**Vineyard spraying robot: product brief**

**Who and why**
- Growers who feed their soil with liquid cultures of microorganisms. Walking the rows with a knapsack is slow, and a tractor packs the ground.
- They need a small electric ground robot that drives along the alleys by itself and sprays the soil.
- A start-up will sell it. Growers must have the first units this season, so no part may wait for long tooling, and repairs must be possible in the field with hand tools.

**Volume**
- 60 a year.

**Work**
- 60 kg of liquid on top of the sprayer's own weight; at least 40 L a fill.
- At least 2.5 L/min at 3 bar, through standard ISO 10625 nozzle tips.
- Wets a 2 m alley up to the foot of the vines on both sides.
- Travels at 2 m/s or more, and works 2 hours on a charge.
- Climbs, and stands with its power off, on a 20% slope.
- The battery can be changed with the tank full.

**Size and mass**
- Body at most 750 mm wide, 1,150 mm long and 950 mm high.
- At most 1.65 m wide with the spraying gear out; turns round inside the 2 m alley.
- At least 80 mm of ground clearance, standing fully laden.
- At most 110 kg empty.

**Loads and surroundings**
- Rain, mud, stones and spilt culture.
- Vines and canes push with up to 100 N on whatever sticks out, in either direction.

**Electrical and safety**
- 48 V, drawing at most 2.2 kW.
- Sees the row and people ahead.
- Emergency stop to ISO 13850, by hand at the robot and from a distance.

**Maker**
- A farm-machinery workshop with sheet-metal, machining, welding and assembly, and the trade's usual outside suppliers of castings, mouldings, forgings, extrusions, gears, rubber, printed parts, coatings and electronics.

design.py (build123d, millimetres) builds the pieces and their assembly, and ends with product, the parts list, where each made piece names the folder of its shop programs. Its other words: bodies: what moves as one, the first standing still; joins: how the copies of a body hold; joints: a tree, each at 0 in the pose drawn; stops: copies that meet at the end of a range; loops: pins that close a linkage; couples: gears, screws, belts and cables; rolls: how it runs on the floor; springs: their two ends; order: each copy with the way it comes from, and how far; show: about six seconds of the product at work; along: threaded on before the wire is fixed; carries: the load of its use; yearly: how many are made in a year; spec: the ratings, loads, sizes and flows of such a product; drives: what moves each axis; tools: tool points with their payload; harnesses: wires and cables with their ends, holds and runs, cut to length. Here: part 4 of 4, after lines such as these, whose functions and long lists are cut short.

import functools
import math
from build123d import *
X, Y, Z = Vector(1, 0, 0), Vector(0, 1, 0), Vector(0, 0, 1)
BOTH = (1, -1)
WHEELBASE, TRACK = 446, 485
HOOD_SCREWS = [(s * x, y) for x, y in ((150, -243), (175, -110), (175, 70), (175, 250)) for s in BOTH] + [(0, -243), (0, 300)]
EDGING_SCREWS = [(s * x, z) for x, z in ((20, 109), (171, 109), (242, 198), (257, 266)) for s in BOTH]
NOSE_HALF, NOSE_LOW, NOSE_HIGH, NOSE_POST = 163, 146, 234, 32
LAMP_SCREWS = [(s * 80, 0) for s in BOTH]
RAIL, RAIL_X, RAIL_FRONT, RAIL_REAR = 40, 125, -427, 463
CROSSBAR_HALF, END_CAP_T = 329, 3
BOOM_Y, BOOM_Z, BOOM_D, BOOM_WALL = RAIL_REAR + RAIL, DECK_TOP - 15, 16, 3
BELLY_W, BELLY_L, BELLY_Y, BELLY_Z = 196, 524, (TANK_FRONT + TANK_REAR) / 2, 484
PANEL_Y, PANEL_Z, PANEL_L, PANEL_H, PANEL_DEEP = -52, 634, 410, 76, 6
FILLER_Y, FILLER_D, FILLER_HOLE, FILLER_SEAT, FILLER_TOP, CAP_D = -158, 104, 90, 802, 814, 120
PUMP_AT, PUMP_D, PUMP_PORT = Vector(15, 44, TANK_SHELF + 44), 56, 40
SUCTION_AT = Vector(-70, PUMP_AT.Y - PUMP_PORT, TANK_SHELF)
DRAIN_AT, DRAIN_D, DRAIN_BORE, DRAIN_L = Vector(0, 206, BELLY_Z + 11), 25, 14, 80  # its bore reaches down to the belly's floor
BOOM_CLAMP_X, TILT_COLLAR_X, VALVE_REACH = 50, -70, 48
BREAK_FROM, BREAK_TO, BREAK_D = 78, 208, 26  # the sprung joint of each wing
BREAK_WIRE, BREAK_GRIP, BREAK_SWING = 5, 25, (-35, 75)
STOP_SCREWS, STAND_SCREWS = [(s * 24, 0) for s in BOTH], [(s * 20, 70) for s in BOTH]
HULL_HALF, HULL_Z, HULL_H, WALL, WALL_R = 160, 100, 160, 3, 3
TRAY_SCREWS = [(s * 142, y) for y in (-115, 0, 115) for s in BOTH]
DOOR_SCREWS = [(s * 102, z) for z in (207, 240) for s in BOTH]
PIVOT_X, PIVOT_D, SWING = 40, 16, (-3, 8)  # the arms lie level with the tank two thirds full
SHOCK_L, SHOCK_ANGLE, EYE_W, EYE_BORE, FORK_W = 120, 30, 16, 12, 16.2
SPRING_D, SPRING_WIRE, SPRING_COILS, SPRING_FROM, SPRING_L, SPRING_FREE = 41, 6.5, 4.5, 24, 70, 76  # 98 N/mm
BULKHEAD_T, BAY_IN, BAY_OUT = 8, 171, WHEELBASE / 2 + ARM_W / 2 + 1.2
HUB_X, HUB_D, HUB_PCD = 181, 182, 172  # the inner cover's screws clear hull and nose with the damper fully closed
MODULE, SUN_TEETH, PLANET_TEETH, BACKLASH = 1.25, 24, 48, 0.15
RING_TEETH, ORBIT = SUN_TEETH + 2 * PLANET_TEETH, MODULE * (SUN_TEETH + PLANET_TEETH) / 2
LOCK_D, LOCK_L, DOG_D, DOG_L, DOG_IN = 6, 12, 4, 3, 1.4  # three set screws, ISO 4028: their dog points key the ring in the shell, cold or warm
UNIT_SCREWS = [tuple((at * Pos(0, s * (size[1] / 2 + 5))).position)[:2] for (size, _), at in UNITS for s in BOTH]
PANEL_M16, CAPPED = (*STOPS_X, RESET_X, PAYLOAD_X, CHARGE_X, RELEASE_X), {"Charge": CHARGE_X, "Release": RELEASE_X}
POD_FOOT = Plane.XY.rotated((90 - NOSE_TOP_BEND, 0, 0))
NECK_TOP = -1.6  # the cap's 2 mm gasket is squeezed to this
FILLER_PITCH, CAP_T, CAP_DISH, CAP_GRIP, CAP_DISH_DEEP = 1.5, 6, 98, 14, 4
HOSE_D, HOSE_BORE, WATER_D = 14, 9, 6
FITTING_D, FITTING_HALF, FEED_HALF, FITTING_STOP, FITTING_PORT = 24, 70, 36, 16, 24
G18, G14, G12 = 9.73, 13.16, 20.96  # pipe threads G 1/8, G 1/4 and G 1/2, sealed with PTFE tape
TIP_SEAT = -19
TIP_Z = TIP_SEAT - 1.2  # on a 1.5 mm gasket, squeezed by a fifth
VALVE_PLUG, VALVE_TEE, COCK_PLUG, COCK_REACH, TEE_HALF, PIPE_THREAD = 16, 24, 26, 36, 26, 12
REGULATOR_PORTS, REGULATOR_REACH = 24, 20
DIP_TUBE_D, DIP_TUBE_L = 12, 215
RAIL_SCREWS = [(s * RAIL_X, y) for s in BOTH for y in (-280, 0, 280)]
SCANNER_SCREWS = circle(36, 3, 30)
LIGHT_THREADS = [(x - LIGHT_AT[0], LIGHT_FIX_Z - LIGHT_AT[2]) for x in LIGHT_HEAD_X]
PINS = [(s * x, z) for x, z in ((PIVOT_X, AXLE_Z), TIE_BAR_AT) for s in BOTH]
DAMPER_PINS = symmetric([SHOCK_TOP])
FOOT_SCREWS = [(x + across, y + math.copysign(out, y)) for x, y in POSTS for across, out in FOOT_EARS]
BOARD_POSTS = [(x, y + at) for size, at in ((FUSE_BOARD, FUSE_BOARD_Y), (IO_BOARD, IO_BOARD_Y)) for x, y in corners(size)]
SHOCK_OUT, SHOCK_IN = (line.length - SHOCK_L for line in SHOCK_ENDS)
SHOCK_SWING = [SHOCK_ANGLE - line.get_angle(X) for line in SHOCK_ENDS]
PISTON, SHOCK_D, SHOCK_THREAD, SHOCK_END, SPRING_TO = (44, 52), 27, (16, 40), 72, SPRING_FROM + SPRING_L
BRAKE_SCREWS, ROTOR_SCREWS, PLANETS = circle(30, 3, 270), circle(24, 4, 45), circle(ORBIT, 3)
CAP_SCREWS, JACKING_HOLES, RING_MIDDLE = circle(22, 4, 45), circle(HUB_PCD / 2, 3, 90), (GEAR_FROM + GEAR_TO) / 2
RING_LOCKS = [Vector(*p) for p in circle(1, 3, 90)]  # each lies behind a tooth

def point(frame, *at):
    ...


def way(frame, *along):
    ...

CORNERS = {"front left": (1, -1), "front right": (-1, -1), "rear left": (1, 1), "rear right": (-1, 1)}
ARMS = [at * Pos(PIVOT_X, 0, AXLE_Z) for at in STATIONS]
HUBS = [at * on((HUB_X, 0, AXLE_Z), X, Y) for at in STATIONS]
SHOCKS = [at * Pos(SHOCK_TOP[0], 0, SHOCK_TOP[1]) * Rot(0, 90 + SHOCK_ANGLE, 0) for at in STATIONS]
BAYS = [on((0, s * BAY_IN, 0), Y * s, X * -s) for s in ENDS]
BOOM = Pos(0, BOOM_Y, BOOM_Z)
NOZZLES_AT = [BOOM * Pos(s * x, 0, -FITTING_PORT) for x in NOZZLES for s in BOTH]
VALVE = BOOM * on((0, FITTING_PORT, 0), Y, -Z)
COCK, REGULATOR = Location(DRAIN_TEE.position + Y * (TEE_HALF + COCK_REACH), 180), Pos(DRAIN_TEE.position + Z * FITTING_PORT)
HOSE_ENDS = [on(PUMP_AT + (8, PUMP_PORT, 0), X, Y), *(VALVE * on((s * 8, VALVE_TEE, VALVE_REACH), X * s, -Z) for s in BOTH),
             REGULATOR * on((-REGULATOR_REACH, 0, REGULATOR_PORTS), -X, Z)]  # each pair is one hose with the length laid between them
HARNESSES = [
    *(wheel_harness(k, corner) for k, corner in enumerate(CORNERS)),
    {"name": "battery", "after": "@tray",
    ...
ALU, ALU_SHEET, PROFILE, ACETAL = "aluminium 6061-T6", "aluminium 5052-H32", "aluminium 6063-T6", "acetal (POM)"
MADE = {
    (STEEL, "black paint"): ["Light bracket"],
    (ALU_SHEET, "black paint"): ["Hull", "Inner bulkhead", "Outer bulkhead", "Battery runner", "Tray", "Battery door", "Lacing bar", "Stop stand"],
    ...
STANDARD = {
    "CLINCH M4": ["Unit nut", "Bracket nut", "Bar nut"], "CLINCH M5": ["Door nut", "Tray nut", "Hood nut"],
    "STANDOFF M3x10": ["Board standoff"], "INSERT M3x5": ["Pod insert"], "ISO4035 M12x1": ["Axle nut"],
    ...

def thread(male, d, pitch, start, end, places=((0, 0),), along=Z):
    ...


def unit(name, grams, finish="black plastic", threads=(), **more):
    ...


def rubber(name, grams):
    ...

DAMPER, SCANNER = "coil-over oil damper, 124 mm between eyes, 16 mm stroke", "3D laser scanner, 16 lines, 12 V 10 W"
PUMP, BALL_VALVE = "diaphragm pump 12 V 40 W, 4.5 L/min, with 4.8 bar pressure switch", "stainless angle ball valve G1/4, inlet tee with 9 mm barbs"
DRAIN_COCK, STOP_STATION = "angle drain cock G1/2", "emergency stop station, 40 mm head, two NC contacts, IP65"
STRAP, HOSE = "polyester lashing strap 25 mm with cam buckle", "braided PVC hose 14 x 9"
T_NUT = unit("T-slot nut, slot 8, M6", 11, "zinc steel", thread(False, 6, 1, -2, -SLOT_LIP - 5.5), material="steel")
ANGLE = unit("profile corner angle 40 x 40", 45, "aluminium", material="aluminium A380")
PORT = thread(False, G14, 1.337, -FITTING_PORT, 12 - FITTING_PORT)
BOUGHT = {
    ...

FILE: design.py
    **{f"{use} spacer": unit("spacer 5.3 x 10 x 2", 0.3, "aluminium", material=ALU) for use in ("Hood", "Door")},
    "Servo drive": unit("brushless servo drive 48 V 15 A, 30 A peak, CANopen, with two STO inputs and 12 V logic supply", 240, "aluminium"),
    "Computer": unit("fanless computer 12 V 20 W with CAN and Wi-Fi", 480, "dark grey paint"),
    "Converter": unit("DC/DC converter 48 V to 12 V 360 W", 310, "aluminium"),
    "Safety relay": unit("two-channel safety relay 12 V with radio stop receiver, three contacts 8 A", 150, "yellow plastic"),
    "Contactor": unit("DC contactor 72 V 100 A, coil 12 V 4 W", 190),
    "Inertial unit": unit("inertial measurement unit 5 V", 15, "orange plastic"),
    "Wheel gland": unit("cable gland M20 x 1.5 IP68, closed on 6 mm", 13, threads=thread(True, 20, 1.5, 0, -8), material="PA6"),
    "Wheel gland nut": unit("gland lock nut M20 x 1.5", 2, threads=thread(False, 20, 1.5, 0, 5), material="PA6"),
    "Lamp gland": unit("cable gland M12 x 1.5 IP68, closed on 4.6 mm", 5, threads=thread(True, 12, 1.5, 0, -8), material="PA6"),
    "Lamp gland nut": unit("gland lock nut M12 x 1.5", 1, threads=thread(False, 12, 1.5, 0, 4), material="PA6"),
    "Camera grommet": rubber("grommet 10 x 3 x 3", 1),  # its bore is drawn as the cable stretches it
    "Lamp grommet": rubber("push-in sleeve grommet 12 x 4.5 x 8", 1),
    "Post grommet": rubber("grommet 30 x 25 x 3.3", 3),
    "Power grommet": rubber("grommet 22 x 14 x 3", 2),
    "Charge grommet": rubber("grommet 12 x 6 x 3", 1),
    "Stop box": unit(STOP_STATION, 130, "yellow plastic", thread(False, 4, 0.7, 0, 9, STOP_SCREWS)),
    "Stop button": unit(STOP_STATION, 45, "red plastic"),
    "Isolator": unit("battery isolator switch 60 V 100 A", 90, threads=thread(True, 22, 1.5, 9, -WALL)),
    "Isolator nut": unit("panel nut M22 x 1.5", 3, threads=thread(False, 22, 1.5, 0, 5)),
    "Reset button": unit("push button 16 mm IP65", 15, "blue plastic", thread(True, 16, 1.5, 0, -12)),
    **{f"{use} socket": unit(f"M12 panel socket, {kind}", 18, "nickel", thread(True, 16, 1.5, 0, -14) + thread(True, 12, 1, 15, 4) * (use in CAPPED))
       for use, kind in (("Charge", "T-coded, 63 V 12 A"), ("Pump", "A-coded, 4 pins, 4 A"), ("Scanner", "A-coded, 8 pins"),
                         ("Stop", "B-coded, 4 pins"), ("Release", "L-coded, 63 V 16 A"))},
    "Socket cap": unit("M12 sealing cap IP67", 2, threads=thread(False, 12, 1, 6, 15), material="PA6"),
    "Socket nut": unit("panel nut M16 x 1.5", 3, "nickel", thread(False, 16, 1.5, 0, 4)),
    "Aerial": unit("Wi-Fi stub aerial with SMA bulkhead", 12, threads=thread(True, 6.35, 0.7, 0, -12)),
    "Stop aerial": unit("868 MHz stub aerial with SMA bulkhead", 12, threads=thread(True, 6.35, 0.7, 0, -12)),
    "Aerial nut": unit("SMA nut 1/4-36", 0.4, "brass", thread(False, 6.35, 0.7, 0, 2)),
    "Ring set screw": unit("dog point set screw ISO 4028 M6 x 12", 1.8, "zinc steel", thread(True, LOCK_D, 1, 0, DOG_L - LOCK_L), material="steel"),
    "Nose post": unit("hexagon spacer M5 x 32, male and female", 13, "zinc steel",
                      thread(False, 5, 0.8, 0, -12) + thread(True, 5, 0.8, -NOSE_POST, -NOSE_POST - BULKHEAD_T), material="steel"),
    "Head lamp": unit("white LED bar 12 V 3 W IP67", 45, "white plastic", thread(False, 4, 0.7, 0, 6, LAMP_SCREWS)),
    "Tail lamp": unit("red LED bar 12 V 2 W IP67", 45, "red plastic", thread(False, 4, 0.7, 0, 6, LAMP_SCREWS)),
    "Camera": unit("USB stereo camera module 5 V 1 W IP65", 14),
    "Work light": unit("LED work light 12 V 6 W IP67", 110, "white paint", thread(False, 4, 0.7, 0, 9, LIGHT_THREADS), material="aluminium A380"),
    "Scanner base": unit(SCANNER, 420, "aluminium", thread(False, 4, 0.7, 0, 8, SCANNER_SCREWS)),
    "Scanner window": unit(SCANNER, 380, "#16384e plastic"),
    "Scanner cap": unit(SCANNER, 150, "aluminium"),
    "Rail cap": unit("profile end cap 40 x 40", 6, "grey plastic", material="PA6"),  # the caps' pegs are ribbed
    "Crossbar cap": unit("profile end cap 40 x 80", 12, material="PA6"),
    "Corner angle": ANGLE, "Tank stop": ANGLE,
    **{f"{use} nut": T_NUT for use in ("Rail", "Angle", "Clamp", "Tank stop", "Strap", "Stand", "Tow", "Holder")},
    "Tow eye": unit("eye bolt M6 x 10", 45, "zinc steel", thread(True, 6, 1, 0, -10), material="steel"),
    "Feed tee": unit("compression tee 16 x G1/4 x 16 with cutting rings", 32, threads=PORT, material=ACETAL),
    "Boom tee": unit("long compression tee 16 x G1/4 x 16 with cutting rings", 56, threads=PORT, material=ACETAL),
    "Boom elbow": unit("long compression elbow 16 x G1/4 with cutting ring", 37, threads=PORT, material=ACETAL),
    "Break back joint": unit("boom break-back joint: close-wound spring 5 x 26 over a 10 bar hose, 16 mm compression ends", 210, "black paint",
                             material="stainless spring steel 301"),
    "Drip stop": unit("anti-drip check valve cartridge 10 mm, 0.35 bar", 1, material=ACETAL),
    "Nozzle tip": unit("flat-fan nozzle tip ISO 110-02, 0.8 L/min at 3 bar", 2, material=ACETAL),
    "Nozzle gasket": rubber("nozzle gasket 15 x 7 x 1.5", 0.3),
    "Valve body": unit(BALL_VALVE, 150, "stainless steel", thread(True, G14, 1.337, 0, -10), material="stainless steel 316"),
    "Valve plug": unit(BALL_VALVE, 35, "red paint", material="stainless steel 316"),
    "Cap gasket": rubber("flat gasket 104 x 90 x 2", 5),
    "Drain cock": unit(DRAIN_COCK, 32, threads=thread(False, G12, 1.814, COCK_REACH, COCK_REACH - PIPE_THREAD - 1, along=Y), material="PP"),
    "Drain plug": unit(DRAIN_COCK, 12, "red plastic", material="PP"),
    "Drain tee": unit("tee G1/2 female x G1/4 x G1/2 male", 25, material="PP",
                      threads=thread(False, G12, 1.814, -TEE_HALF, PIPE_THREAD + 1 - TEE_HALF) + thread(True, G12, 1.814, TEE_HALF + PIPE_THREAD, TEE_HALF)
                      + thread(False, G14, 1.337, FITTING_PORT, FITTING_PORT - PIPE_THREAD, along=Y)),
    "Drain cradle": unit("pipe cradle 25 mm", 7, material="PP"),
    # Set to 3 bar, it returns what the tips don't take, 1.3 L/min, along the tank's floor: the pump runs steadily, and stirs the mix.
    "Regulator": unit("sprayer pressure regulating valve 1 to 4 bar, 9 mm barb, G1/4 return", 90, material="PP",
                      threads=thread(True, G14, 1.337, 0, -10) + thread(False, G18, 0.907, REGULATOR_REACH, REGULATOR_REACH - 9, [(0, 0, REGULATOR_PORTS)], Y)),
    "Gauge": unit("pressure gauge 40 mm, 0 to 6 bar, G1/8", 60, "stainless steel", thread(True, G18, 0.907, 0, -8)),
    "Suction grommet": rubber("tank grommet 22 x 14 x 4", 3),
    "Suction elbow": unit("tank elbow with two 9 mm barbs", 11, material="PP"),
    # A full tank stands 0.04 bar over the nozzles: the strainer's valve keeps it from siphoning out.
    "Strainer": unit("suction strainer, 50 mesh, with 0.12 bar spring foot valve, 9 mm barb", 9, "blue plastic", material="PP"),
    "Suction hose": unit(HOSE, 8, "#dcdce0 plastic", material="PVC", tube=HOSE_D),
    "Pressure hose end": unit(HOSE, 2, "#dcdce0 plastic", material="PVC", tube=HOSE_D),
    "Hose clip": unit("worm-drive hose clip DIN 3017, 10 to 16 mm", 9, "stainless steel", material="stainless steel 304"),
    "Hose holder": unit("P-clip DIN 3016, 14 x 15", 9, "stainless steel", material="stainless steel 304"),
    "Pump nut": unit("closed-end sealing rivet nut M4", 2, "stainless steel", thread(False, 4, 0.7, 1, -11), material="stainless steel 304"),
    "Pump head": unit(PUMP, 330, threads=thread(False, G14, 1.337, -14, -7, along=X), material="PP"),
    "Pump motor": unit(PUMP, 420, "zinc steel"),
    "Pressure switch": unit(PUMP, 40, "#e0603c plastic", thread(True, G14, 1.337, -14, -8, along=X)),
    "Front strap": unit(STRAP, 22, "#4a3626 fabric", material="fabric"),
    "Rear strap": unit(STRAP, 21, "#4a3626 fabric", material="fabric"),
    "Buckle": unit(STRAP, 55, "zinc steel", material="zinc"),
    "Tilt collar": unit("shaft collar DIN 705 A 16", 38, "stainless steel", thread(False, 6, 1, 14, BOOM_D / 2, along=-Y),
                        material="stainless steel 304"),
}
PIECES = {**{name: {"folder": name.lower().replace(" ", "_"), "material": material, "finish": finish} for (material, finish), names in MADE.items()
             for name in names},
          **{name: {"bought": size} for size, names in STANDARD.items() for name in names}, **BOUGHT}
for name in ("Hood washer", "Nose screw", "Seat screw"):
    PIECES[name]["finish"] = "blackened steel"
for name in ("Hood screw", "Hub cap screw", "Cover screw"):
    PIECES[name]["finish"] = "stainless steel"
PIECES["Drain pipe"]["threads"] = thread(True, G12, 1.814, DRAIN_L, DRAIN_L - 12.5)
PIECES["Filler neck"]["threads"] = thread(True, FILLER_D, FILLER_PITCH, NECK_TOP, -9.5)
PIECES["Filler cap"]["threads"] = thread(False, FILLER_D, FILLER_PITCH, -11, -2.5)
PIECES["Nozzle body"]["threads"] = thread(True, 18, 1.5, TIP_SEAT, -8) + thread(True, G14, 1.337, 10, 2.5)
PIECES["Nozzle cap"]["threads"] = thread(False, 18, 1.5, -8, TIP_SEAT + 1)


def some(name, count=1, lot=0):
    """The names of a piece's copies: so many to a lot, and the lot's number from 0."""
    return [f"{name}-{lot * count + n + 1}" for n in range(count)]


def put(names, way=None, travel=130):
    return {"put": [names] if isinstance(names, str) else names, **({"from": list(way), "travel": travel} if way is not None else {})}


def group(name, way, *steps, travel=300):
    """Built aside, then put in as one."""
    flat = [step for part in steps for step in (part if isinstance(part, list) else [part])]
    return [{"group": name, "steps": flat}, put("@" + name, way, travel)]


def post_screws(lot, way):
    return [put(some(name, 4, lot), way) for name in ("Post washer", "Post screw")]


def bearing(name, n):
    return [f"{name} bearing inner-{n}", f"{name} bearing outer-{n}"]


ON_ARM = {"Swing arm": 1, "Pivot bush": 2, "Axle clamp screw": 2, "Axle set screw": 1, "Damper bolt": 1, "Eye sleeve": 1, "Axle": 1, "Axle bung": 1,
          "Stator key": 1, "Stator carrier": 1, "Stator": 1, "Brake": 1, "Brake screw": 3, "Sensor board": 1, "Sensor screw": 2,
          "Rotor bearing inner": 2, "Axle sleeve": 1, "Planet carrier": 1, "Planet pin": 3, "Planet bearing inner": 3, "Planet clip": 3,
          "Bearing spacer": 1, "Outboard bearing inner": 1, "Axle nut": 1, "Inboard bearing inner": 1}
ON_WHEEL = {"Hub shell": 1, "Ring gear": 1, "Hub partition": 1, "Rotor seal": 1, "Inner hub cover": 1, "Encoder ring": 1, "Outer hub cover": 1,
            "Inner cover screw": 6, "Outer cover screw": 3, "Hub seal": 1, "Inboard bearing outer": 1, "Outboard bearing outer": 1, "Hub cap": 1,
            "Hub O ring": 2, "Cap O ring": 1, "Hub cap screw": 4, "Ring set screw": 3, "Rim": 1, "Tyre": 1, "Wheel screw": 6}
ON_ROTOR = {"Rotor": 1, "Rotor disc": 1, "Sun gear": 1, "Rotor hub": 1, "Rotor screw": 4, "Rotor bearing outer": 2, "Brake disc": 1}
ON_DAMPER, ON_ROD = {"Damper body": 1, "Spring collar": 1}, {"Damper rod": 1, "Spring seat": 1, "Bump rubber": 1, "Rebound rubber": 1}
# Inner rings slide on: the axle nut clamps those of rotor and outboard bearing, and a clip holds each planet's.
# Outer rings, sun and planet pins are pressed in with retaining compound, which is also the glue between metals
CORNER_JOINS = [("Axle", "Swing arm", "clamp"), ("Axle bung", "Axle", "press"), ("Stator carrier", "Axle", "glue"),
                ("Stator", "Stator carrier", "glue"), ("Rotor", "Rotor disc", "glue"), ("Sun gear", "Rotor hub", "press"),
                ("Inboard bearing outer", "Inner hub cover", "press"), ("Outboard bearing outer", "Outer hub cover", "press"),
                ("Hub seal", "Inner hub cover", "press"), ("Encoder ring", "Inner hub cover", "glue"), ("Ring gear", "Hub shell", "press"),
                ("Hub partition", "Hub shell", "glue"), ("Rotor seal", "Hub partition", "press"), ("Tyre", "Rim", "press")]


def corner_unit(k, corner):
    """The order in which a hub motor, its arm and its damper go together."""
    n, out, side = k + 1, way(HUBS[k], 0, 0, 1), way(ARMS[k], 0, 1, 0)
    planets = [step for p in range(3 * k + 1, 3 * k + 4)
               for step in group(f"planet {p}", -out, put(f"Planet gear-{p}"), put(bearing("Planet", p), -out))]
    return group(
        corner, Y * CORNERS[corner][1], put(f"Axle-{n}"), put(f"Stator key-{n}", Z),
        group(f"stator {n}", out, put(f"Stator carrier-{n}"), put(f"Stator-{n}", out), put([f"Brake-{n}", f"Brake disc-{n}"], out),
              put(some("Brake screw", 3, k), -out), put(f"Sensor board-{n}", -out), put(some("Sensor screw", 2, k), -out)),
        put(f"Axle bung-{n}", -out),
        group(f"rotor {n}", out, put(f"Rotor hub-{n}"), put(f"Sun gear-{n}", out), put(bearing("Rotor", 2 * n), -out),
              put(bearing("Rotor", 2 * n - 1), -out), put(f"Rotor disc-{n}", -out), put(some("Rotor screw", 4, k), out), put(f"Rotor-{n}", -out)),
        put(f"Axle sleeve-{n}", out),
        group(f"inner cover {n}", -out, put(f"Inner hub cover-{n}"), put(f"Hub seal-{n}", out), put(bearing("Inboard", n), out),
              put([f"Encoder ring-{n}", f"Hub O ring-{2 * n - 1}"], out)),
        group(f"shell {n}", out, put(f"Hub shell-{n}"), put(f"Hub partition-{n}", out), put(f"Rotor seal-{n}", out), put(f"Ring gear-{n}", out),
              [put(screw, way(HUBS[k], *radial)) for screw, radial in zip(some("Ring set screw", 3, k), RING_LOCKS)]),
        put(some("Inner cover screw", 6, k), -out),
        group(f"planet carrier {n}", out, put(f"Planet carrier-{n}"), put(some("Planet pin", 3, k), -out), planets,
              put(some("Planet clip", 3, k), -side)),
        put(f"Bearing spacer-{n}", out),
        group(f"outer cover {n}", out, put(f"Outer hub cover-{n}"), put(f"Hub O ring-{2 * n}", -out), put(bearing("Outboard", n), out)),
        put(some("Outer cover screw", 3, k), out), put(f"Axle nut-{n}", out),
        group(f"hub cap {n}", out, put(f"Hub cap-{n}"), put(f"Cap O ring-{n}", -out)), put(some("Hub cap screw", 4, k), out),
        group(f"arm {n}", -out, put(f"Swing arm-{n}"), put(f"Pivot bush-{2 * n - 1}", side), put(f"Pivot bush-{2 * n}", -side)),
        put(f"Axle set screw-{n}", Z), put(some("Axle clamp screw", 2, k), -side),
        group(f"damper {n}", Z, put([f"{name}-{n}" for name in ("Damper body", *ON_ROD)]), put(f"Spring-{n}", way(SHOCKS[k], 0, 0, -1)),
              put(f"Spring collar-{n}", way(SHOCKS[k], 0, 0, -1)), put(f"Eye sleeve-{n}", Y)),
        put(f"Damper bolt-{n}", -side))


bodies, joints, couples, loops, springs, stops, drives, joins = {"chassis": ["Hull-1"]}, [], [], [], [], [], [], []
for k, corner in enumerate(CORNERS):
    n, hub, shock, pivot = k + 1, HUBS[k], SHOCKS[k], way(ARMS[k], 0, -1, 0)
    arm, wheel, rotor, damper, rod = (f"{corner} {what}" for what in ("arm", "wheel", "rotor", "damper", "rod"))
    for body, pieces in ((arm, ON_ARM), (wheel, ON_WHEEL), (rotor, ON_ROTOR), (damper, ON_DAMPER), (rod, ON_ROD)):
        bodies[body] = [copy for name, count in pieces.items() for copy in some(name, count, k)]
    joints += [
        {"name": arm, "type": "hinge", "on": "chassis", "moves": arm, "at": ARMS[k].position, "axis": pivot, "range": SWING, "holds_by": "load"},
        {"name": wheel, "type": "hinge", "on": arm, "moves": wheel, "at": point(hub, 0, 0, TRACK / 2 - HUB_X), "axis": X},
        {"name": rotor, "type": "hinge", "on": arm, "moves": rotor, "at": point(hub, 0, 0, 47), "axis": X},
        {"name": damper, "type": "hinge", "on": "chassis", "moves": damper, "at": shock.position, "axis": pivot, "range": SHOCK_SWING},
        {"name": rod, "type": "slide", "on": damper, "moves": rod, "at": point(shock, 0, 0, PISTON[1]), "axis": way(shock, 0, 0, 1),
         "range": [SHOCK_IN, SHOCK_OUT]}]
    loops.append({"between": [rod, arm], "at": point(shock, 0, 0, SHOCK_L), "axis": Y})
    springs.append({"copy": f"Spring-{n}", "from": [damper, point(shock, 0, 0, SPRING_FROM)],
                    "to": [rod, point(shock, 0, 0, SPRING_TO)]})
    stops += [{"joint": arm, "at": at, "between": [f"{use} rubber-{n}", f"Damper body-{n}"]} for at, use in zip(SWING, ("Rebound", "Bump"))]
    # The drives ramp the speed at 2.5 m/s2, and hold the mean of the four torques to 28 Nm: full, it would tip at 5.3 m/s2.
    drives.append({"joint": wheel, "by": [f"Stator-{n}", f"Rotor-{n}"], "rated": 28, "peak": 56, "speed": 1146, "brake": True})
    for p, at in enumerate(PLANETS, 3 * k + 1):
        planet = f"planet {p}"
        bodies[planet] = [f"Planet gear-{p}", f"Planet bearing outer-{p}"]
        joints.append({"name": planet, "type": "hinge", "on": arm, "moves": planet, "at": point(hub, *at, RING_MIDDLE), "axis": X})
        couples.append({"follows": planet, "drive": wheel, "ratio": RING_TEETH / PLANET_TEETH, "between": [f"Planet gear-{p}", f"Ring gear-{n}"]})
        joins += [[f"Planet pin-{p}", f"Planet carrier-{n}", "press"], [f"Planet bearing outer-{p}", f"Planet gear-{p}", "press"]]
    couples.append({"follows": rotor, "drive": planet, "ratio": -PLANET_TEETH / SUN_TEETH, "between": [f"Sun gear-{n}", f"Planet gear-{3 * n}"]})
    joins += [[f"{a}-{n}", f"{b}-{n}", how] for a, b, how in CORNER_JOINS]
    joins += [[copy, f"{b}-{n}", "press"] for a, b in (("Pivot bush", "Swing arm"), ("Rotor bearing outer", "Rotor hub")) for copy in some(a, 2, k)]

NOZZLE = ("Nozzle body", "Drip stop", "Nozzle gasket", "Nozzle tip", "Nozzle cap")
WING = ("Centre boom tube", "Break back joint", "Inner boom tube", "Boom tee", "Outer boom tube", "Boom elbow")
bodies["boom"] = [*some("Centre boom tube", 2), *some("Break back joint", 2), "Feed tee-1", "Valve body-1", *some("Pressure hose end", 3)[1:],
                  *some("Hose clip", 5)[3:], "Tilt collar-1", "Tilt screw-1"]
bodies["valve"], bodies["drain"] = ["Valve plug-1"], ["Drain plug-1"]
joints += [{"name": "boom tilt", "type": "hinge", "on": "chassis", "moves": "boom", "at": point(BOOM, BOOM_CLAMP_X, 0), "axis": X, "range": [-14, 10],
            "holds_by": ["Boom clamp-3", "Centre boom tube-1"]},
           {"name": "valve", "type": "hinge", "on": "boom", "moves": "valve", "at": point(VALVE, 0, 0, VALVE_REACH), "axis": Y, "range": [0, 90],
            "holds_by": ["Valve plug-1", "Valve body-1"]},
           {"name": "drain", "type": "hinge", "on": "chassis", "moves": "drain", "at": COCK.position, "axis": -Z, "range": [0, 90],
            "holds_by": ["Drain plug-1", "Drain cock-1"]}]
stops += [{"joint": joint["name"], "at": at, "between": joint["holds_by"]} for joint in joints[-2:] for at in joint["range"]]
for n, (wing, s) in enumerate(zip(("left wing", "right wing"), BOTH), 1):
    bodies[wing] = [*(f"{name}-{n}" for name in WING[2:]), *(f"{name}-{m}" for name in NOZZLE for m in (n, n + 2))]
    joints.append({"name": wing, "type": "hinge", "on": "boom", "moves": wing, "at": point(BOOM, s * (BREAK_FROM + BREAK_TO) / 2, 0), "axis": Z * s,
                   "range": BREAK_SWING, "flexes": f"Break back joint-{n}"})
for name, count, base, how in (
        ("Inner bulkhead", 2, "Hull", "weld"),  # unbroken MIG fillets, filler 5356
        ("Battery runner", 2, "Hull", "weld"),
        ("Filler neck", 1, "Tank", "weld"), ("Drain pipe", 1, "Tank", "weld"),  # spin welds
        ("Door gasket", 1, "Battery door", "glue"), ("Door nut", len(DOOR_SCREWS), "Hull", "press"), ("Tray nut", len(TRAY_SCREWS), "Hull", "press"),
        ("Unit nut", len(UNIT_SCREWS), "Tray", "press"), ("Hood nut", len(HOOD_SCREWS), "Tray", "press"),
        ("Board standoff", len(BOARD_POSTS), "Tray", "press"), ("Bracket nut", 2, "Light bracket", "press"),
        ("Corner seal", 4, "Tray", "glue"), ("Camera", 1, "Camera pod", "glue"), ("Crossbar cap", 2, "Crossbar", "press"),
        ("Pod insert", 2, "Camera pod", "press"),  # knurled, and melted in with an iron
        ("Pump nut", 4, "Tank", "crimp"),  # upset into a bulge under the wall
        ("Suction elbow", 1, "Suction grommet", "press"), ("Suction grommet", 1, "Tank", "press"), ("Dip tube", 1, "Suction elbow", "press"),
        ("Strainer", 1, "Dip tube", "press"), ("Suction hose", 1, "Suction elbow", "press"), ("Suction hose", 1, "Pump head", "press"),
        ("Hose clip", 2, "Suction hose", "clamp")):
    joins += [[copy, f"{base}-1", how] for copy in some(name, count)]
joins += [[nut, bar, "press"] for nut, bar in zip(some("Bar nut", 6), 2 * some("Lacing bar", 3))]
for n, barb in enumerate(("Pump head-1", "Valve body-1", "Valve body-1", "Regulator-1"), 1):
    joins += [[f"Pressure hose end-{n}", barb, "press"], [f"Hose clip-{n + 2}", f"Pressure hose end-{n}", "clamp"]]
for n in (1, 2):
    joins += [[f"Rail cap-{n}", f"Rail-{n}", "press"], [f"Lamp grommet-{n}", f"Outer bulkhead-{n}", "press"],
              [f"Lamp grommet-{n + 2}", f"Nose cover-{n}", "press"]]
    # A fitting's union nut closes its cutting ring on the tube, and can be undone
    line = ["Feed tee-1", *(f"{name}-{n}" for name in WING)]
    joins += [[line[k], line[k + s], "crimp"] for k in (1, 3, 5) for s in BOTH]

order = [put("Hull-1"), put(some("Door nut", len(DOOR_SCREWS)), X), put(some("Tray nut", len(TRAY_SCREWS)), -Z),
         {"put": some("Battery runner", 2), "path": [Z * 10, Y * 300]}, put("Inner bulkhead-1", -Y), put("Inner bulkhead-2", Y)]
for e, out in enumerate((-Y, Y)):
    order.append(put(some("Pivot pin", 2, e) + some("Tie bar", 2, e) + some("Damper pin", 2, e), out))
    for name, places in (("Bulkhead washer", PINS), ("Bulkhead screw", PINS), ("Damper pin washer", DAMPER_PINS), ("Damper pin screw", DAMPER_PINS)):
        order += [{"put": [copy], "path": [out * -60, way(BAYS[e], -x, 0), Z * 300]} for copy, (x, _) in zip(some(name, len(places), e), places)]
    order += [*(step for k, corner in enumerate(CORNERS) if k // 2 == e for step in corner_unit(k, corner)), put(some("Damper spacer", 2, e), out),
              put(f"Outer bulkhead-{e + 1}", out), put(some("Bulkhead washer", 4, e + 2), out), put(some("Bulkhead screw", 4, e + 2), out),
              put([*some("Nose post", 4, e), f"Lamp grommet-{e + 1}"], out)]
order += [put(some("Cover post", 4), X), *post_screws(2, -X), {"put": ["Battery dock-1"], "path": [X * -60, Z * 300]}, put(some("Dock screw", 2), X)]
order += group(
    "tray", Z, put("Tray-1"),
    put(some("Unit nut", len(UNIT_SCREWS)) + some("Hood nut", len(HOOD_SCREWS)) + some("Board standoff", len(BOARD_POSTS)), -Z),
    {"put": some("Corner seal", 4), "in_place": "poured"},
    put(some("Wheel gland", 4) + some("Lamp gland", 2), -Z), put(some("Wheel gland nut", 4) + some("Lamp gland nut", 2), Z),
    put(["Lamp gland-3", "Camera grommet-1"], -Y), put("Lamp gland nut-3", Y),
    put("Isolator-1", -Y),
    put(["Isolator nut-1", "Reset button-1", *some("Stop socket", 2), "Charge socket-1", "Pump socket-1", "Release socket-1", "Aerial-1", "Stop aerial-1"], Y),
    put(some("Socket nut", len(PANEL_M16)) + some("Aerial nut", 2), -Y), put(some("Socket cap", 2), Y), put(["Power grommet-1", "Charge grommet-1"], Z),
    group("work light", -Y, put("Light bracket-1"), put(some("Bracket nut", 2), -Y), put("Work light-1", -Y), put(some("Light screw", 2), Y)),
    put(some("Bracket screw", 2), Y), put(some("Post foot", 4), Z), put(some("Deck post", 4), Z), post_screws(0, -Z),
    put([*some("Servo drive", 4), "Computer-1", "Converter-1", "Safety relay-1", "Contactor-1", "Inertial unit-1", "Fuse board-1", "IO board-1"], Z),
    put(some("Unit screw", len(UNIT_SCREWS)) + some("Board screw", len(BOARD_POSTS)), Z),
    *(group(f"bar {n}", Z, put(f"Lacing bar-{n}"), put(f"Bar nut-{n}", -X), put(f"Bar nut-{n + 3}", X)) for n in (1, 2, 3)),
    put(some("Bar screw", 3), X), put(some("Bar screw", 3, 1), -X))
order.append(put(some("Tray screw", len(TRAY_SCREWS)) + some("Foot screw", len(FOOT_SCREWS)), Z))

pod = [*group("camera", POD_FOOT.z_dir, put("Camera pod-1"), put(some("Pod insert", 2), -POD_FOOT.z_dir), put("Camera-1", Y)),
       put(some("Pod screw", 2), -POD_FOOT.z_dir)]
for e, (name, lamp, out) in enumerate((("nose", "Head lamp-1", -Y), ("tail", "Tail lamp-1", Y))):
    order += [*group(name, out, put(f"Nose cover-{e + 1}"), [] if e else pod, put(f"Fascia-{e + 1}", out), put(f"Lamp grommet-{e + 3}", -out),
                     put(f"Lamp housing-{e + 1}", out), put(lamp, out), put(some("Lamp screw", 2, e), -out)),
              put(some("Nose screw", 4, e), out)]
for k, (sx, _) in enumerate(CORNERS.values()):
    order += [*group(f"wheel {k + 1}", X * sx, put(f"Rim-{k + 1}"), put(f"Tyre-{k + 1}", X * -sx)), put(some("Wheel screw", 6, k), X * sx)]
order += [*group("battery", -X, put("Battery door-1"), put(some("Door post", 4), -X), post_screws(3, X), put("Door gasket-1", X),
                 put(some("Door spacer", 4), X), put("Battery-1", X), put(some("Battery screw", 4), -X), travel=500),
          put(some("Door screw", 4), -X)]
for s, (cover, out) in enumerate((("Left side cover", X), ("Right side cover", -X))):
    order += [*group(cover.lower(), out, put(f"{cover}-1"), put(f"Edging-{s + 1}", out), put(some("Edging screw", len(EDGING_SCREWS), s), -out)),
              put(some("Cover screw", 4, s), out)]
order += [put("Hood gasket-1", Z), put(some("Hood spacer", len(HOOD_SCREWS)), Z),
          *group("hood", Z, put("Hood-1"), put([*some("Post grommet", 4), "Scanner socket-1"], Z), put(f"Socket nut-{len(PANEL_M16) + 1}", -Z)),
          put(some("Hood washer", len(HOOD_SCREWS)), Z), put(some("Hood screw", len(HOOD_SCREWS)), Z)]
boom = [put("Feed tee-1"), put(["Valve body-1", "Valve plug-1"], Y)]
for n, out in ((1, X), (2, -X)):
    boom += [put(f"{WING[0]}-{n}", out), *[put("Tilt collar-1", out), put("Tilt screw-1", -Y)] * (n == 2), *(put(f"{name}-{n}", out) for name in WING[1:])]
rail_nuts = [[*some("Rail nut", 3, s), *some("Strap nut", 2, s), *some("Tank stop nut", 4)[s::2], f"Angle nut-{s + 2}"] for s in range(2)]
rail_nuts[0].append("Holder nut-1")
order += group(
    "deck", Z, put("Deck-1"),
    *(group(f"rail {n}", Z, put(f"Rail-{n}"), put(nuts, Y, RAIL_REAR - RAIL_FRONT), put(f"Rail cap-{n}", -Y)) for n, nuts in enumerate(rail_nuts, 1)),
    put(some("Rail screw", len(RAIL_SCREWS)), -Z),
    group("crossbar", Y, put("Crossbar-1"),
          put(["Angle nut-1", "Angle nut-4", *some("Clamp nut", 4), *some("Stand nut", 2), *some("Tow nut", 2)], X, 2 * CROSSBAR_HALF),
          put(some("Tow eye", 2), Y), put("Crossbar cap-1", X), put("Crossbar cap-2", -X), put(some("Boom clamp", 2), -Z),
          group("boom", -Z, boom, *(put(some(name, 4), -Z) for name in NOZZLE)),
          put(some("Boom clamp", 2, 1), -Z), put(some("Clamp washer", 4), -Z), put(some("Clamp screw", 4), -Z)),
    put(some("Corner angle", 2) + some("Tank stop", 4), Z), put(["Angle screw-1", "Angle screw-4"], -Y),
    *(put([f"Angle screw-{s + 2}", *some("Tank stop screw", 4)[s::2]], out) for s, out in enumerate((-X, X))),
    group("scanner", -Z, put("Scanner seat-1"), put(["Scanner base-1", "Scanner window-1", "Scanner cap-1"], Z), put(some("Scanner screw", 3), -Z)),
    put(some("Seat screw", 2), -Z), put("Drain cradle-1", Z), put("Cradle screw-1", Z),
    *(group(f"stop {n}", Z, put(f"Stop stand-{n}"), put([f"Stop box-{n}", f"Stop button-{n}"], Z), put(some("Stop box screw", 2, n - 1), -Z)) for n in (1, 2)),
    put(some("Stand screw", 4), Z), put("Hose holder-1", X), put("Holder screw-1", X))
order += [*post_screws(1, Z), *group(
    "tank", Z, put("Tank-1"), put(["Filler neck-1", *some("Pump nut", 4)], Z), put("Drain pipe-1", Y), put("Drain tee-1", Y),
    put(["Drain cock-1", "Drain plug-1"], Y), put("Regulator-1", Z), put("Gauge-1", Y),
    group("suction", Z, put("Suction elbow-1"), put("Suction grommet-1", -Z), put("Dip tube-1", -Z), put("Strainer-1", -Z), put("Suction hose-1", X),
          put(some("Hose clip", 2), X)),
    put(["Pump head-1", "Pump motor-1", "Pressure switch-1"], X), put(some("Pump screw", 4), Z),
    group("cap", Z, put("Filler cap-1"), put("Cap gasket-1", -Z)))]
for n, at in enumerate(HOSE_ENDS, 1):
    order += group(f"hose end {n}", way(at, 0, 0, 1), put(f"Pressure hose end-{n}"), put(f"Hose clip-{n + 2}", way(at, 0, 0, -1)))
# Each strap is two lengths, screwed to the rails and then drawn tight in its buckle
order += [{"put": ["Front strap-1", "Rear strap-1"], "in_place": "threaded"}, put(some("Buckle", 2), -X)]
for s, out in enumerate((X, -X)):
    order += [put(some("Strap plate", 2, s), Y, 40), put(some("Strap washer", 2, s), out), put(some("Strap screw", 2, s), out)]


def bump(*angles):
    return {f"{corner} arm": angle for corner, angle in zip(CORNERS, angles)}


product = {
    "name": "Vineyard spraying robot",
    "yearly": 60,
    "pieces": PIECES, "bodies": bodies, "joins": joins, "joints": joints, "stops": stops,
    "loops": loops, "couples": couples, "springs": springs, "drives": drives,
    "rolls": {"along": [0, -1, 0], "wheels": [[f"{corner} wheel", f"Tyre-{n}"] for n, corner in enumerate(CORNERS, 1)]},
    "tools": [{"on": "Tank-1", "at": [0, BELLY_Y, PANEL_Z], "payload_kg": 60}],  # the liquid, on top of the sprayer's own weight
    "carries": [{"on": ["Rail-1", "Rail-2"], "newtons": 600}],
    "harnesses": HARNESSES,
    "order": order,
    "show": [{"move": {"valve": 90}, "seconds": 0.5}, {"move": {"boom tilt": 8}, "seconds": 0.5}, {"move": {"valve": 0}, "seconds": 0.5},
             {"move": {"roll": 400, **bump(5, 0, 0, 5)}, "seconds": 1.5, "steady": True},
             {"move": {"roll": 800, "left wing": 45, **bump(0, 5, 5, 0)}, "seconds": 1.5, "steady": True},
             {"move": {"roll": 1200, "left wing": 0, **bump(0, 0, 0, 0)}, "seconds": 1.5, "steady": True}],
    "spec": {"grams": 90000,
             "volts": 48, "watts": 2200,
             "loads": [{"on": "Boom elbow-1", "newtons": 100, "way": Y}, {"in": "Inner boom tube-1", "bar": 4.8}],  # the boom's tip brushes a vine
             "flows": [{"of": "water", "bar": 3, "in": point(VALVE, 0, VALVE_TEE - 8, VALVE_REACH), "out": point(NOZZLES_AT[2], 0, 0, TIP_Z - 2),
                        "open": {"valve": 0}, "shut": {"valve": 90}, "bore": 5},
                       {"of": "water", "bar": 0, "in": SUCTION_AT - Z * (DIP_TUBE_L + 15), "out": PUMP_AT + (24, PUMP_PORT, 0), "bore": 5},
                       {"of": "water", "bar": 0, "in": DRAIN_AT, "out": point(COCK, 0, 0, -40), "open": {"drain": 90}, "shut": {"drain": 0}, "bore": 12}]},
}
